**Background**

We sell small desk and pocket toys. Customers ask for a fidget spinner: a flat hand-held flywheel that is pinched between thumb and finger, flicked with another finger, and left to coast. It is bought on impulse, so it must be cheap, feel weighty and spin well straight from the pack. It isn't for children under three, so small parts are allowed.

**Goals**

- Coast for at least 60 s after one ordinary flick, about 3 N over 30 mm.
- Run at any tilt, and also standing on a table.
- Turn without a wobble that the fingers can feel.
- Give each finger a still, flat face at least 18 mm across.
- Let the owner open the pivot for cleaning without tools. A fingernail can prise with about 45 N.

**Constraints**

- Volume: 500,000 a year.
- Cost: at most 0.90 euro ex works, packed.
- Size: swept circle no more than 90 mm, thickness no more than 14 mm overall.
- Mass: no more than 65 g.
- Pinch: take 100 N, spread over the finger faces, without damage. Under a 10 N pinch, even at the edge of a finger face, nothing may rub.
- Anything fitted away from the spin axis must stay in place under a brief 90 N push along that axis, from either side.
- Drop: survive 0.8 m onto a hard floor without cracking or shedding parts.
- The turning edge must not hurt a finger that stops it.
- Environment: hands, pockets and lint, up to 40 °C.

**Design reasoning**

**What a minute of spin asks for**

The flick gives 3 N × 0.03 m = 0.09 J, and drag then takes it away. For a steady drag torque T and inertia I, the coasting time is √(2 × 0.09 × I) / T. So low drag counts in full, and inertia only by its square root. I settle the pivot first.

A plain plastic pivot on an 8 mm pin is the cheapest. With a rotor of about 53 g its friction is 0.52 N × 0.2 × 4 mm = 0.4 mN m, which stops the toy in about 6 s. A ball bearing it is. The 608, 8 x 22 x 7 mm, is made in huge numbers and suits the cost aim. I take it open, without seals or grease, because their drag would eat the spin. I expect 0.03 to 0.06 mN m from cage and air together, still to be tested. It gets C3 play, since its outer ring will be squeezed a little.

For inertia I want mass far out. Plain ABS lobes would weigh only 2.8 g where a weight could sit, and would cut the spin by more than a third. Solid steel slugs of 22 x 7 mm weigh 21 g each, and three of them take the toy to about 85 g, over the limit. Smaller slugs would do, but they are one more part to have made. Three more 608 bearings at 12 g each have the right mass, and I then buy one bearing size, two million a year. These are the sealed 2RS kind: the seals close them against lint and their drag stops the inner rings rattling. They never need to turn.

How many lobes? Four would bring the mass to about 72 g, too much. Two would lose a third of the inertia and nearly a fifth of the spin. Three balance at 120 degrees and fit the mass.

The weights sit 26 mm from the axis. With lobes 30 mm across, the swept circle is 82 mm. Going out to 30 mm would use up the whole 90 mm and add about an eighth to the spin, but the web between the seats would grow from 4.1 to 8.1 mm, a thick lump that sinks and cools slowly. At 26 mm the web matches the 4.1 mm outer wall of each lobe at mid-height.

The three weights give 3 × 0.012 × 0.026² = 2.4 x 10⁻⁵ kg m². With their own spin, the body and the centre's outer ring, the total is about 3.3 x 10⁻⁵. The flick then gives about 700 rpm, and 40 to 80 s of coasting.

**A body that grips steel without cracking**

The body is as thick as the bearings, 7 mm, so all four lie flush. A zinc casting of this shape would weigh about 50 g, which breaks the mass limit. Polystyrene is cheap but brittle in a drop. I choose ABS, injection moulded, with the colour in the resin and no painting. At half a million a year the mould pays for itself.

The bearings are held by a press fit alone. That needs no screw or glue, and a two-plate mould without slides can form the seats, which serves the cost. Crush ribs would forgive moulding scatter better, but a drop on a lobe would then land on a few thin lines of plastic. A plain bore spreads the blow round the wall.

Each seat is 21.87 mm at its neck and widens at 0.6 degrees to 21.93 mm at the top face and 21.95 mm at the underside. The grip is 0.13 mm at the neck and about 0.09 mm on average. For a 30 mm ABS ring on a 22 mm bearing, the pressure is 2300 MPa × 0.09/22 / 3.7 ≈ 2.5 MPa. Over 440 mm² and with friction of 0.2 that holds about 220 N. The mean hoop stress is 2.5 × 22/8 ≈ 7 MPa, below the 10 MPa or so that ABS bears for good. At the neck's bore it peaks at perhaps 13 MPa, far below the yield of 42 MPa but above that lasting limit until the plastic relaxes. Low stress matters here because a weld line crosses the wall of each seat.

The mould parts at mid-height, and the rim has 1 degree of draft each way. Below the parting line the rim stands 0.1 mm proud. Both rim edges have a 3 mm radius for the finger that stops it. The neck of each seat lies 0.5 mm above the parting line, so the core forms the longer part of the seats and the body stays on it. The single gate is on the parting line, on a lobe's flank, which leaves both faces free of it.

Between the seats and each waist the plastic would be 7 mm thick. Six pockets from below, 4.8 mm deep, core out these lumps and leave a 2.2 mm floor. I estimate that this cuts cooling from 33 to 20 s, still to be tested.

**Two caps and a still hub**

The fingers must hold the inner ring and touch nothing else. Each cap is a 2 mm disc, 21.5 mm across, on a shoulder 0.6 mm high and 11.2 mm across. The shoulder bears on the 12.5 mm inner ring only, so the pinch runs cap, ring, cap and bypasses the balls. The disc covers the open bearing against coarse lint, yet is smaller than the seat's bore. If a hard drop shifts the body along its bearing, the body has about 0.2 mm all round to pass the disc; drop tests must show whether that is enough.

A screw through the hub would hold well, but it needs a tool and adds a part. Instead the upper cap has a hollow stem that pushes into the ring, and the lower cap has a pin that pushes into the stem. These forces are small, so here crush ribs are right: three on the stem, 8.15 mm across in the 8 mm bore, and six on the pin, 5.78 mm across in a socket 5.66 mm wide at its mouth. The ribs sit at the root of each part, so the two fits lie at opposite ends of the bearing and don't add up. The stem is 6.5 mm long and the pin 6 mm, so both shoulders seat before anything bottoms.

Both caps are ABS mouldings, hollow in the middle and ribbed under the disc so that the finger face doesn't sink.

**Putting it together**

The body lies top face down on a flat anvil. The three weights, matched in mass, go in from the underside, where the seats have 0.3 mm lead-ins, and the anvil stops them flush. The centre bearing follows, pressed by its outer ring only. Then the socket cap goes in from above with the inner ring supported, and the pin cap from below.

**Check against the brief**

- Spin of 60 s: to be tested. My estimate of 40 to 80 s straddles it, and the bought bearing decides: its drag and the air's must together stay below 0.04 mN m.
- Any tilt, and on a table: met. The deep-groove bearing carries load both ways, and the body stands 2.6 mm above the table.
- Wobble: to be tested. The shape is balanced; a 0.1 g mismatch in one weight shifts the centre of mass by 0.05 mm.
- Finger faces of 18 mm: met, 21.1 mm flat.
- Opening without tools: missed by the tightest pin caps, which must come off first. I estimate 25 to 37 N as drawn but up to 50 N at the tight end, where a thin blade may be needed. Before release the pin's ribs and the socket must be held to closer sizes, so that even the tightest pair lets go below 45 N; how close is to be found by pulling caps off the first mouldings, and it makes the moulding a little dearer.
- Cost: not costed. One bearing size, three ABS mouldings without slides, no paint and no fasteners serve it. Quotes for parts, assembly and packing must still be added up against the 0.90 euro.
- Size: met, 82 mm swept and 12.2 mm thick.
- Mass: met, 58 g.
- Pinch of 100 N: met. Each shoulder has about 8.4 mm² on the ring, so 12 MPa against a yield of 42 MPa.
- No rubbing at 10 N: met. At the disc's edge, bending takes about 0.03 mm, tilt within the fits up to about 0.25 mm and the bearing's own play perhaps 0.1 mm, out of 0.6 mm.
- Push of 90 N: missed at the worst place. Seats vary by 0.07 mm either way, so the loosest grip by only about 0.025 mm on average. By the same sum as above that holds about 60 N, and less when warm or after creep. As drawn, the seat still holds about 130 N at 40 °C, where ABS outgrows the steel by about 0.035 mm; after creep it isn't shown to pass, and perhaps it won't with both together. All this is to be tested. Friction alone won't do: before release each weight must get a plastic lip on both sides, tested at 90 N each way. That costs a further step in assembly and slightly thicker lobes. The drawing still lacks both these lips and the closer sizes for the seats, the caps' ribs and the socket.
- Drop: to be tested. A flat fall may shift the body on the centre bearing; it can be pressed back. The loosest caps may come off, which would be a miss: closer sizes must also raise their lightest grip, on the stem as on the pin.
- Blunt edge: to be tested by hand, with the 3 mm radius.
- Environment: missed by the loosest seats, whose mean grip is gone at 40 °C. The lips will hold the weights; the centre seat needs the closer size given below. Sweat and fine lint in the open, ungreased bearing are to be tested; if it rusts, it must be stainless.

The seat is the main compromise. More grip would cure the loose end, but at the tight end the mean hoop stress already reaches about 13 MPa, above the lasting limit, and the plastic might crack before it relaxes. Before release, the seats must be held to about 0.035 mm either way, which brings that mean back to about 10 MPa, and bodies with the tightest seats must come through some weeks of handling, bearings in, without a crack.

design.py (build123d, millimetres) builds the pieces and their assembly, and ends with product, the parts list, where each made piece names the folder of its shop programs. Its other words: bodies: what moves as one, the first standing still; joins: how the copies of a body hold; joints: a tree, each at 0 in the pose drawn; order: each copy with the way it comes from, and how far; show: about six seconds of the product at work; carries: the load of its use; yearly: how many are made in a year; spec: the ratings, loads, sizes and flows of such a product; tolerances: datums, sizes and fits that matter, by piece.

FILE: design.py
"""Three-lobed fidget spinner: a moulded body on a 608 bearing, three more as weights, two finger caps."""

import math

from build123d import *


# Ball bearing 608 (ISO 15): 8 x 22 x 7
BEARING_BORE = 8
BEARING_D = 22
BEARING_W = 7
BEARING_CHAMFER = 0.3
BORE_CHAMFER = 0.5  # of the weights
OUTER_LAND_D = 19.4  # where the outer ring's face ends
INNER_LAND_D = 11.5  # where a weight's inner ring meets its seal
INNER_RING_D = 12.5  # of the open centre bearing
SEAL_RECESS = 0.2
SEAL_LIP_D = 13  # inside this a seal steps down to its lip
SEAL_LIP_RECESS = 0.4
SEAL_GROOVE_W = 0.4  # along both edges of a seal
SEAL_GROOVE_DEPTH = 0.6
CAGE_RECESS = 0.6  # the centre bearing's balls and cage lie below its faces
RING_GAP = 0.25

# Moulding
DRAFT = 1  # degrees
FIT_DRAFT = 0.6  # degrees, on the walls of seats, stem, socket and pin
ROOT_R = 0.5  # in inside corners
LEAD_IN = 0.3  # on seats, stem, socket and pin

# Crush ribs: in the caps' fits the wall stands clear, and only short ribs without draft grip
CRUSH_R = 0.2
CRUSH_RAMP = 0.5  # the lead-in beyond a rib's gripping length

# Body
LOBES = 3
FIRST_LOBE = -90  # degrees from +x
ARM = 26  # from the axis to a weight's centre
LOBE_D = 30
WAIST_R = 11
BODY_T = BEARING_W
RIM_R = 3
SEAM_STEP = 0.1  # below the parting line the rim stands this much proud
SEAT_GRIP = 0.13  # on the diameter, where a seat is narrowest
SEAT_D = BEARING_D - SEAT_GRIP  # a plain press fit for a 608 outer ring
SEAT_TOLERANCE = 0.07  # each way
SEAT_NECK_Z = 0.5  # above the parting line, so that the body stays on the core
WALL = 2.2  # left round the pockets that core out the thick webs from below
RIM_WALL = RIM_R + 0.1  # keeps them off the rounded rim
POCKET_R = 0.8  # in their corners

# Finger caps
CAP_D = 21.5
CAP_T = 2
CAP_EDGE = 0.15  # chamfer
SHOULDER_D = 11.2  # bears on the inner ring only
SHOULDER_RIBS = 6
SHOULDER_RIB_W = 1.2
SHOULDER_H = 0.6  # keeps the disc clear of all that turns
CAP_PLAY = 0.2  # on the diameter, between the walls of each fit
STEM_D = BEARING_BORE - CAP_PLAY  # in the 608 bore
STEM_L = 6.5  # ends short of the other cap
STEM_GRIP = 0.15  # on the diameter over the ribs, light enough for a fingernail to free it
STEM_RIBS = 3  # at its root, like those of the pin, so the two fits lie at opposite ends of the bearing
STEM_RIB_L = 1.5
SOCKET_D = 5.6
PIN_D = SOCKET_D - CAP_PLAY
PIN_L = 6
PIN_GRIP = 0.18  # on the diameter over the ribs, a little less in the socket's drafted mouth
PIN_RIBS = SHOULDER_RIBS  # enough to keep that mouth round
PIN_RIB_L = 2
PIN_CORE_D = 3  # hollow, against sink in the finger face

CAP_H = SHOULDER_H + CAP_T
MID_Z = CAP_H + BEARING_W / 2  # the spinner stands on its lower cap
DISC_UNDERSIDE = Plane.XY.offset(SHOULDER_H)
GAUGE_PLANE = Plane.XY.offset(-BEARING_W / 2)  # stem, socket and pin have their sizes halfway through the bearing
SEAT_NECK = Plane.XY.offset(SEAT_NECK_Z)  # the seats are narrowest here
HALF_PITCH = 180 / LOBES
# From the axis to the centre of a waist's arc, which touches the lobes on both sides
WAIST_AT = ARM * math.cos(math.radians(HALF_PITCH)) + math.sqrt(
    (LOBE_D / 2 + WAIST_R) ** 2 - (ARM * math.sin(math.radians(HALF_PITCH))) ** 2
)
WEIGHT_PLACES = PolarLocations(ARM, LOBES, FIRST_LOBE)
WAIST_PLACES = PolarLocations(WAIST_AT, LOBES, FIRST_LOBE + HALF_PITCH)
SEAT_PLACES = Locations((0, 0), *WEIGHT_PLACES.locations)
ON_FLOOR = (Align.CENTER, Align.CENTER, Align.MIN)


def crush_rib(length):
    """A round rib that hangs from z = 0 and ends in a ramp."""
    with BuildPart() as rib:
        with Locations((0, 0, -length)):
            Cylinder(CRUSH_R, length, align=ON_FLOOR)
            Cone(CRUSH_R, CRUSH_R / 3, CRUSH_RAMP, rotation=(180, 0, 0), align=ON_FLOOR)
    return rib.part


def make_body():
    """Origin in the middle; the parting line lies at z = 0."""
    centres = [place.position for pair in zip(WEIGHT_PLACES, WAIST_PLACES) for place in pair]
    underside = Plane.XY.offset(-BODY_T / 2)
    with BuildPart() as body:
        # One piece, drafted upward and downward from the parting line
        for side, inset in ((1, SEAM_STEP), (-1, 0)):
            with BuildSketch():
                Polygon(*centres, align=None)
                with WEIGHT_PLACES:
                    Circle(LOBE_D / 2 - inset)
                with WAIST_PLACES:
                    Circle(WAIST_R + inset, mode=Mode.SUBTRACT)
            extrude(amount=side * BODY_T / 2)
            draft(body.faces(Select.LAST).filter_by(GeomType.CYLINDER), Plane.XY, side * DRAFT)
        levels = body.edges().group_by(Axis.Z)
        fillet(levels[0] + levels[-1], RIM_R)

        # Six pockets in the underside, between seats and waists
        with BuildSketch(underside) as pockets:
            Polygon(*centres, align=None)
            with SEAT_PLACES:
                Circle(SEAT_D / 2 + WALL, mode=Mode.SUBTRACT)
            with WAIST_PLACES:
                Circle(WAIST_R + RIM_WALL, mode=Mode.SUBTRACT)
            fillet(pockets.vertices(), POCKET_R)
        extrude(amount=BODY_T - WALL, mode=Mode.SUBTRACT)
        draft(body.faces().filter_by(GeomType.CYLINDER), underside, -DRAFT)
        floors = body.faces().filter_by(Plane.XY).group_by(Axis.Z)[-2]
        fillet(floors.edges(), ROOT_R)

        # Four through seats, which widen toward both faces
        for side in (1, -1):
            with BuildSketch(SEAT_NECK):
                with SEAT_PLACES:
                    Circle(SEAT_D / 2)
            extrude(amount=side * BODY_T, mode=Mode.SUBTRACT)
            draft(body.faces().filter_by(GeomType.CYLINDER), SEAT_NECK, side * FIT_DRAFT)

        # Lead-ins on the underside, where the bearings enter
        mouths = body.faces().sort_by(Axis.Z)[0].inner_wires().sort_by(SortBy.LENGTH)[-(LOBES + 1):]
        chamfer(mouths.edges(), LEAD_IN)
    return body.part


def finger_cap(outer_d, inner_d, length, crest_d, ribs, rib_l):
    """A finger disc with a hollow stem under it, crest_d across its ribs. Its shoulder stands on z = 0."""
    rib = crush_rib(rib_l)
    with BuildPart() as cap:
        # Stem
        with BuildSketch(DISC_UNDERSIDE):
            Circle(outer_d / 2)
            Circle(inner_d / 2, mode=Mode.SUBTRACT)
        extrude(amount=-(SHOULDER_H + length))
        draft(cap.faces().filter_by(GeomType.CYLINDER), GAUGE_PLANE, -FIT_DRAFT)
        chamfer(cap.edges().group_by(Axis.Z)[0], LEAD_IN)

        # Disc
        with BuildSketch(DISC_UNDERSIDE):
            Circle(CAP_D / 2)
        extrude(amount=CAP_T)
        draft(cap.faces().filter_by(GeomType.CYLINDER), DISC_UNDERSIDE, DRAFT)
        chamfer(cap.edges().group_by(Axis.Z)[-1], CAP_EDGE)
        underside = cap.faces().filter_by(Plane.XY).group_by(Axis.Z)[1]
        stem_roots = underside.edges().sort_by(SortBy.RADIUS)[:-1]
        fillet(stem_roots, ROOT_R)

        # Shoulder, ribbed so that the finger face doesn't sink
        with BuildSketch():
            with PolarLocations(SHOULDER_D / 4, SHOULDER_RIBS):
                SlotOverall(SHOULDER_D / 2, SHOULDER_RIB_W)
            Circle((outer_d + inner_d) / 4, mode=Mode.SUBTRACT)
        extrude(amount=SHOULDER_H)

        # Crush ribs, each from a rib of the shoulder
        with PolarLocations(crest_d / 2 - CRUSH_R, ribs):
            add(rib)
    return cap.part


def make_socket_cap():
    """The upper cap: its stem is pressed into the centre bearing."""
    return finger_cap(STEM_D, SOCKET_D, STEM_L, BEARING_BORE + STEM_GRIP, STEM_RIBS, STEM_RIB_L)


def make_pin_cap():
    # The lower cap: its pin is pressed into the other cap's stem
    return finger_cap(PIN_D, PIN_CORE_D, PIN_L, SOCKET_D + PIN_GRIP, PIN_RIBS, PIN_RIB_L)


def make_weight_bearing():
    # Bought: a 608-2RS; its rings, balls, cage and two rubber seals are one solid
    with BuildPart() as bearing:
        Cylinder(BEARING_D / 2, BEARING_W, align=ON_FLOOR)
        chamfer(bearing.edges().filter_by(GeomType.CIRCLE), BEARING_CHAMFER)
        Hole(BEARING_BORE / 2)
        chamfer(bearing.edges(Select.LAST).filter_by(GeomType.CIRCLE), BORE_CHAMFER)
        with BuildSketch(Plane.XZ):
            for z in (0, BEARING_W):
                with Locations(((OUTER_LAND_D + INNER_LAND_D) / 4, z)):
                    Rectangle((OUTER_LAND_D - INNER_LAND_D) / 2, 2 * SEAL_RECESS)
                with Locations(((SEAL_LIP_D + INNER_LAND_D) / 4, z)):
                    Rectangle((SEAL_LIP_D - INNER_LAND_D) / 2, 2 * SEAL_LIP_RECESS)
                with Locations(((INNER_LAND_D + SEAL_GROOVE_W) / 2, z), ((OUTER_LAND_D - SEAL_GROOVE_W) / 2, z)):
                    Rectangle(SEAL_GROOVE_W, 2 * SEAL_GROOVE_DEPTH)
        revolve(axis=Axis.Z, mode=Mode.SUBTRACT)
    return bearing.part


def make_centre_bearing_outer_ring():
    # Bought: the turning part of the centre 608; its balls and cage are a plain band
    with BuildPart() as ring:
        Cylinder(BEARING_D / 2, BEARING_W, align=ON_FLOOR)
        chamfer(ring.edges().filter_by(GeomType.CIRCLE), BEARING_CHAMFER)
        Hole(INNER_RING_D / 2 + RING_GAP)
        with Locations((0, 0, 0), (0, 0, BEARING_W)):
            Cylinder(OUTER_LAND_D / 2, 2 * CAGE_RECESS, mode=Mode.SUBTRACT)
    return ring.part


def make_centre_bearing_inner_ring():
    # Bought: the still part of the centre 608
    with BuildPart() as ring:
        Cylinder(INNER_RING_D / 2, BEARING_W, align=ON_FLOOR)
        Hole(BEARING_BORE / 2)
        chamfer(ring.edges(Select.LAST).filter_by(GeomType.CIRCLE), BEARING_CHAMFER)
    return ring.part


if __name__ == "__main__":
    lower_face = Pos(0, 0, CAP_H)
    weight = make_weight_bearing()
    assembly = Compound(children=[
        Pos(0, 0, MID_Z) * make_body(),  # Body-1
        *[lower_face * place * weight for place in WEIGHT_PLACES],  # Weight bearing
        lower_face * make_centre_bearing_outer_ring(),  # Centre bearing outer ring-1
        lower_face * make_centre_bearing_inner_ring(),  # Centre bearing inner ring-1
        Pos(0, 0, CAP_H + BEARING_W) * Rot(0, 0, 90) * make_socket_cap(),  # Socket cap-1
        lower_face * Rot(180, 0, 0) * make_pin_cap(),  # Pin cap-1
    ])

WEIGHTS = [f"Weight bearing-{k + 1}" for k in range(LOBES)]
OUTER_RING, INNER_RING = "Centre bearing outer ring-1", "Centre bearing inner ring-1"
BLACK_ABS = {"material": "ABS", "finish": "#1c1d1c plastic"}

product = {
    "name": "Three-lobed fidget spinner",
    "yearly": 500000,
    "pieces": {
        "Body": {"folder": "body", **BLACK_ABS},
        "Socket cap": {"folder": "socket_cap", **BLACK_ABS},
        "Pin cap": {"folder": "pin_cap", **BLACK_ABS},
        # Blackened rings, black nitrile seals; the inner ring could turn, but rides with the body
        "Weight bearing": {"bought": "BEARING 608-2RS", "finish": "#202120 blackened steel", "grams": 12},
        # One bearing, the plain 608: open, so without seals or grease, and with C3 play for its press fit
        "Centre bearing outer ring": {"bought": "BEARING 608", "finish": "steel", "grams": 9},
        "Centre bearing inner ring": {"bought": "BEARING 608", "finish": "steel", "grams": 3},
    },
    "bodies": {
        "hub": ["Pin cap-1", "Socket cap-1", INNER_RING],
        "rotor": ["Body-1", OUTER_RING, *WEIGHTS],
    },
    "joins": [  # the bearings flush against a flat anvil, the caps on crush ribs up to their shoulders
        *[[bearing, "Body-1", "press"] for bearing in (*WEIGHTS, OUTER_RING)],
        ["Socket cap-1", INNER_RING, "press"],
        ["Pin cap-1", "Socket cap-1", "press"],
    ],
    "joints": [{"name": "spin", "type": "hinge", "on": "hub", "moves": "rotor", "at": [0, 0, MID_Z], "axis": [0, 0, 1]}],
    "order": [
        {"put": ["Body-1"]},
        {"put": WEIGHTS, "from": [0, 0, -1], "travel": 15},
        {"put": [OUTER_RING, INNER_RING], "from": [0, 0, -1], "travel": 15},
        {"put": ["Socket cap-1"], "from": [0, 0, 1], "travel": 15},
        {"put": ["Pin cap-1"], "from": [0, 0, -1], "travel": 15},
    ],
    "show": [
        {"move": {"spin": 1440}, "seconds": 3, "steady": True},
        {"move": {"spin": 1980}, "seconds": 1.5, "steady": True},
        {"move": {"spin": 2160}, "seconds": 1.5, "steady": True},
    ],
    "tolerances": {
        "Body": {"features": [
            {"at": [place.position.X, place.position.Y, z], "size": [-SEAT_TOLERANCE, SEAT_TOLERANCE]}
            for place in SEAT_PLACES for z in (-BODY_T / 4, BODY_T / 4)  # each seat's two tapers
        ]},
    },
    "carries": [{"on": ["Socket cap-1"], "newtons": 100}],  # a hand's full pinch
    "spec": {
        "size": [75, 69, 12.2],
        "grams": 58,
        # A brief push either way must not unseat a weight, here the hub bears it
        "loads": [{"on": WEIGHTS[0], "newtons": 90, "way": [0, 0, way]} for way in (-1, 1)],
    },
}
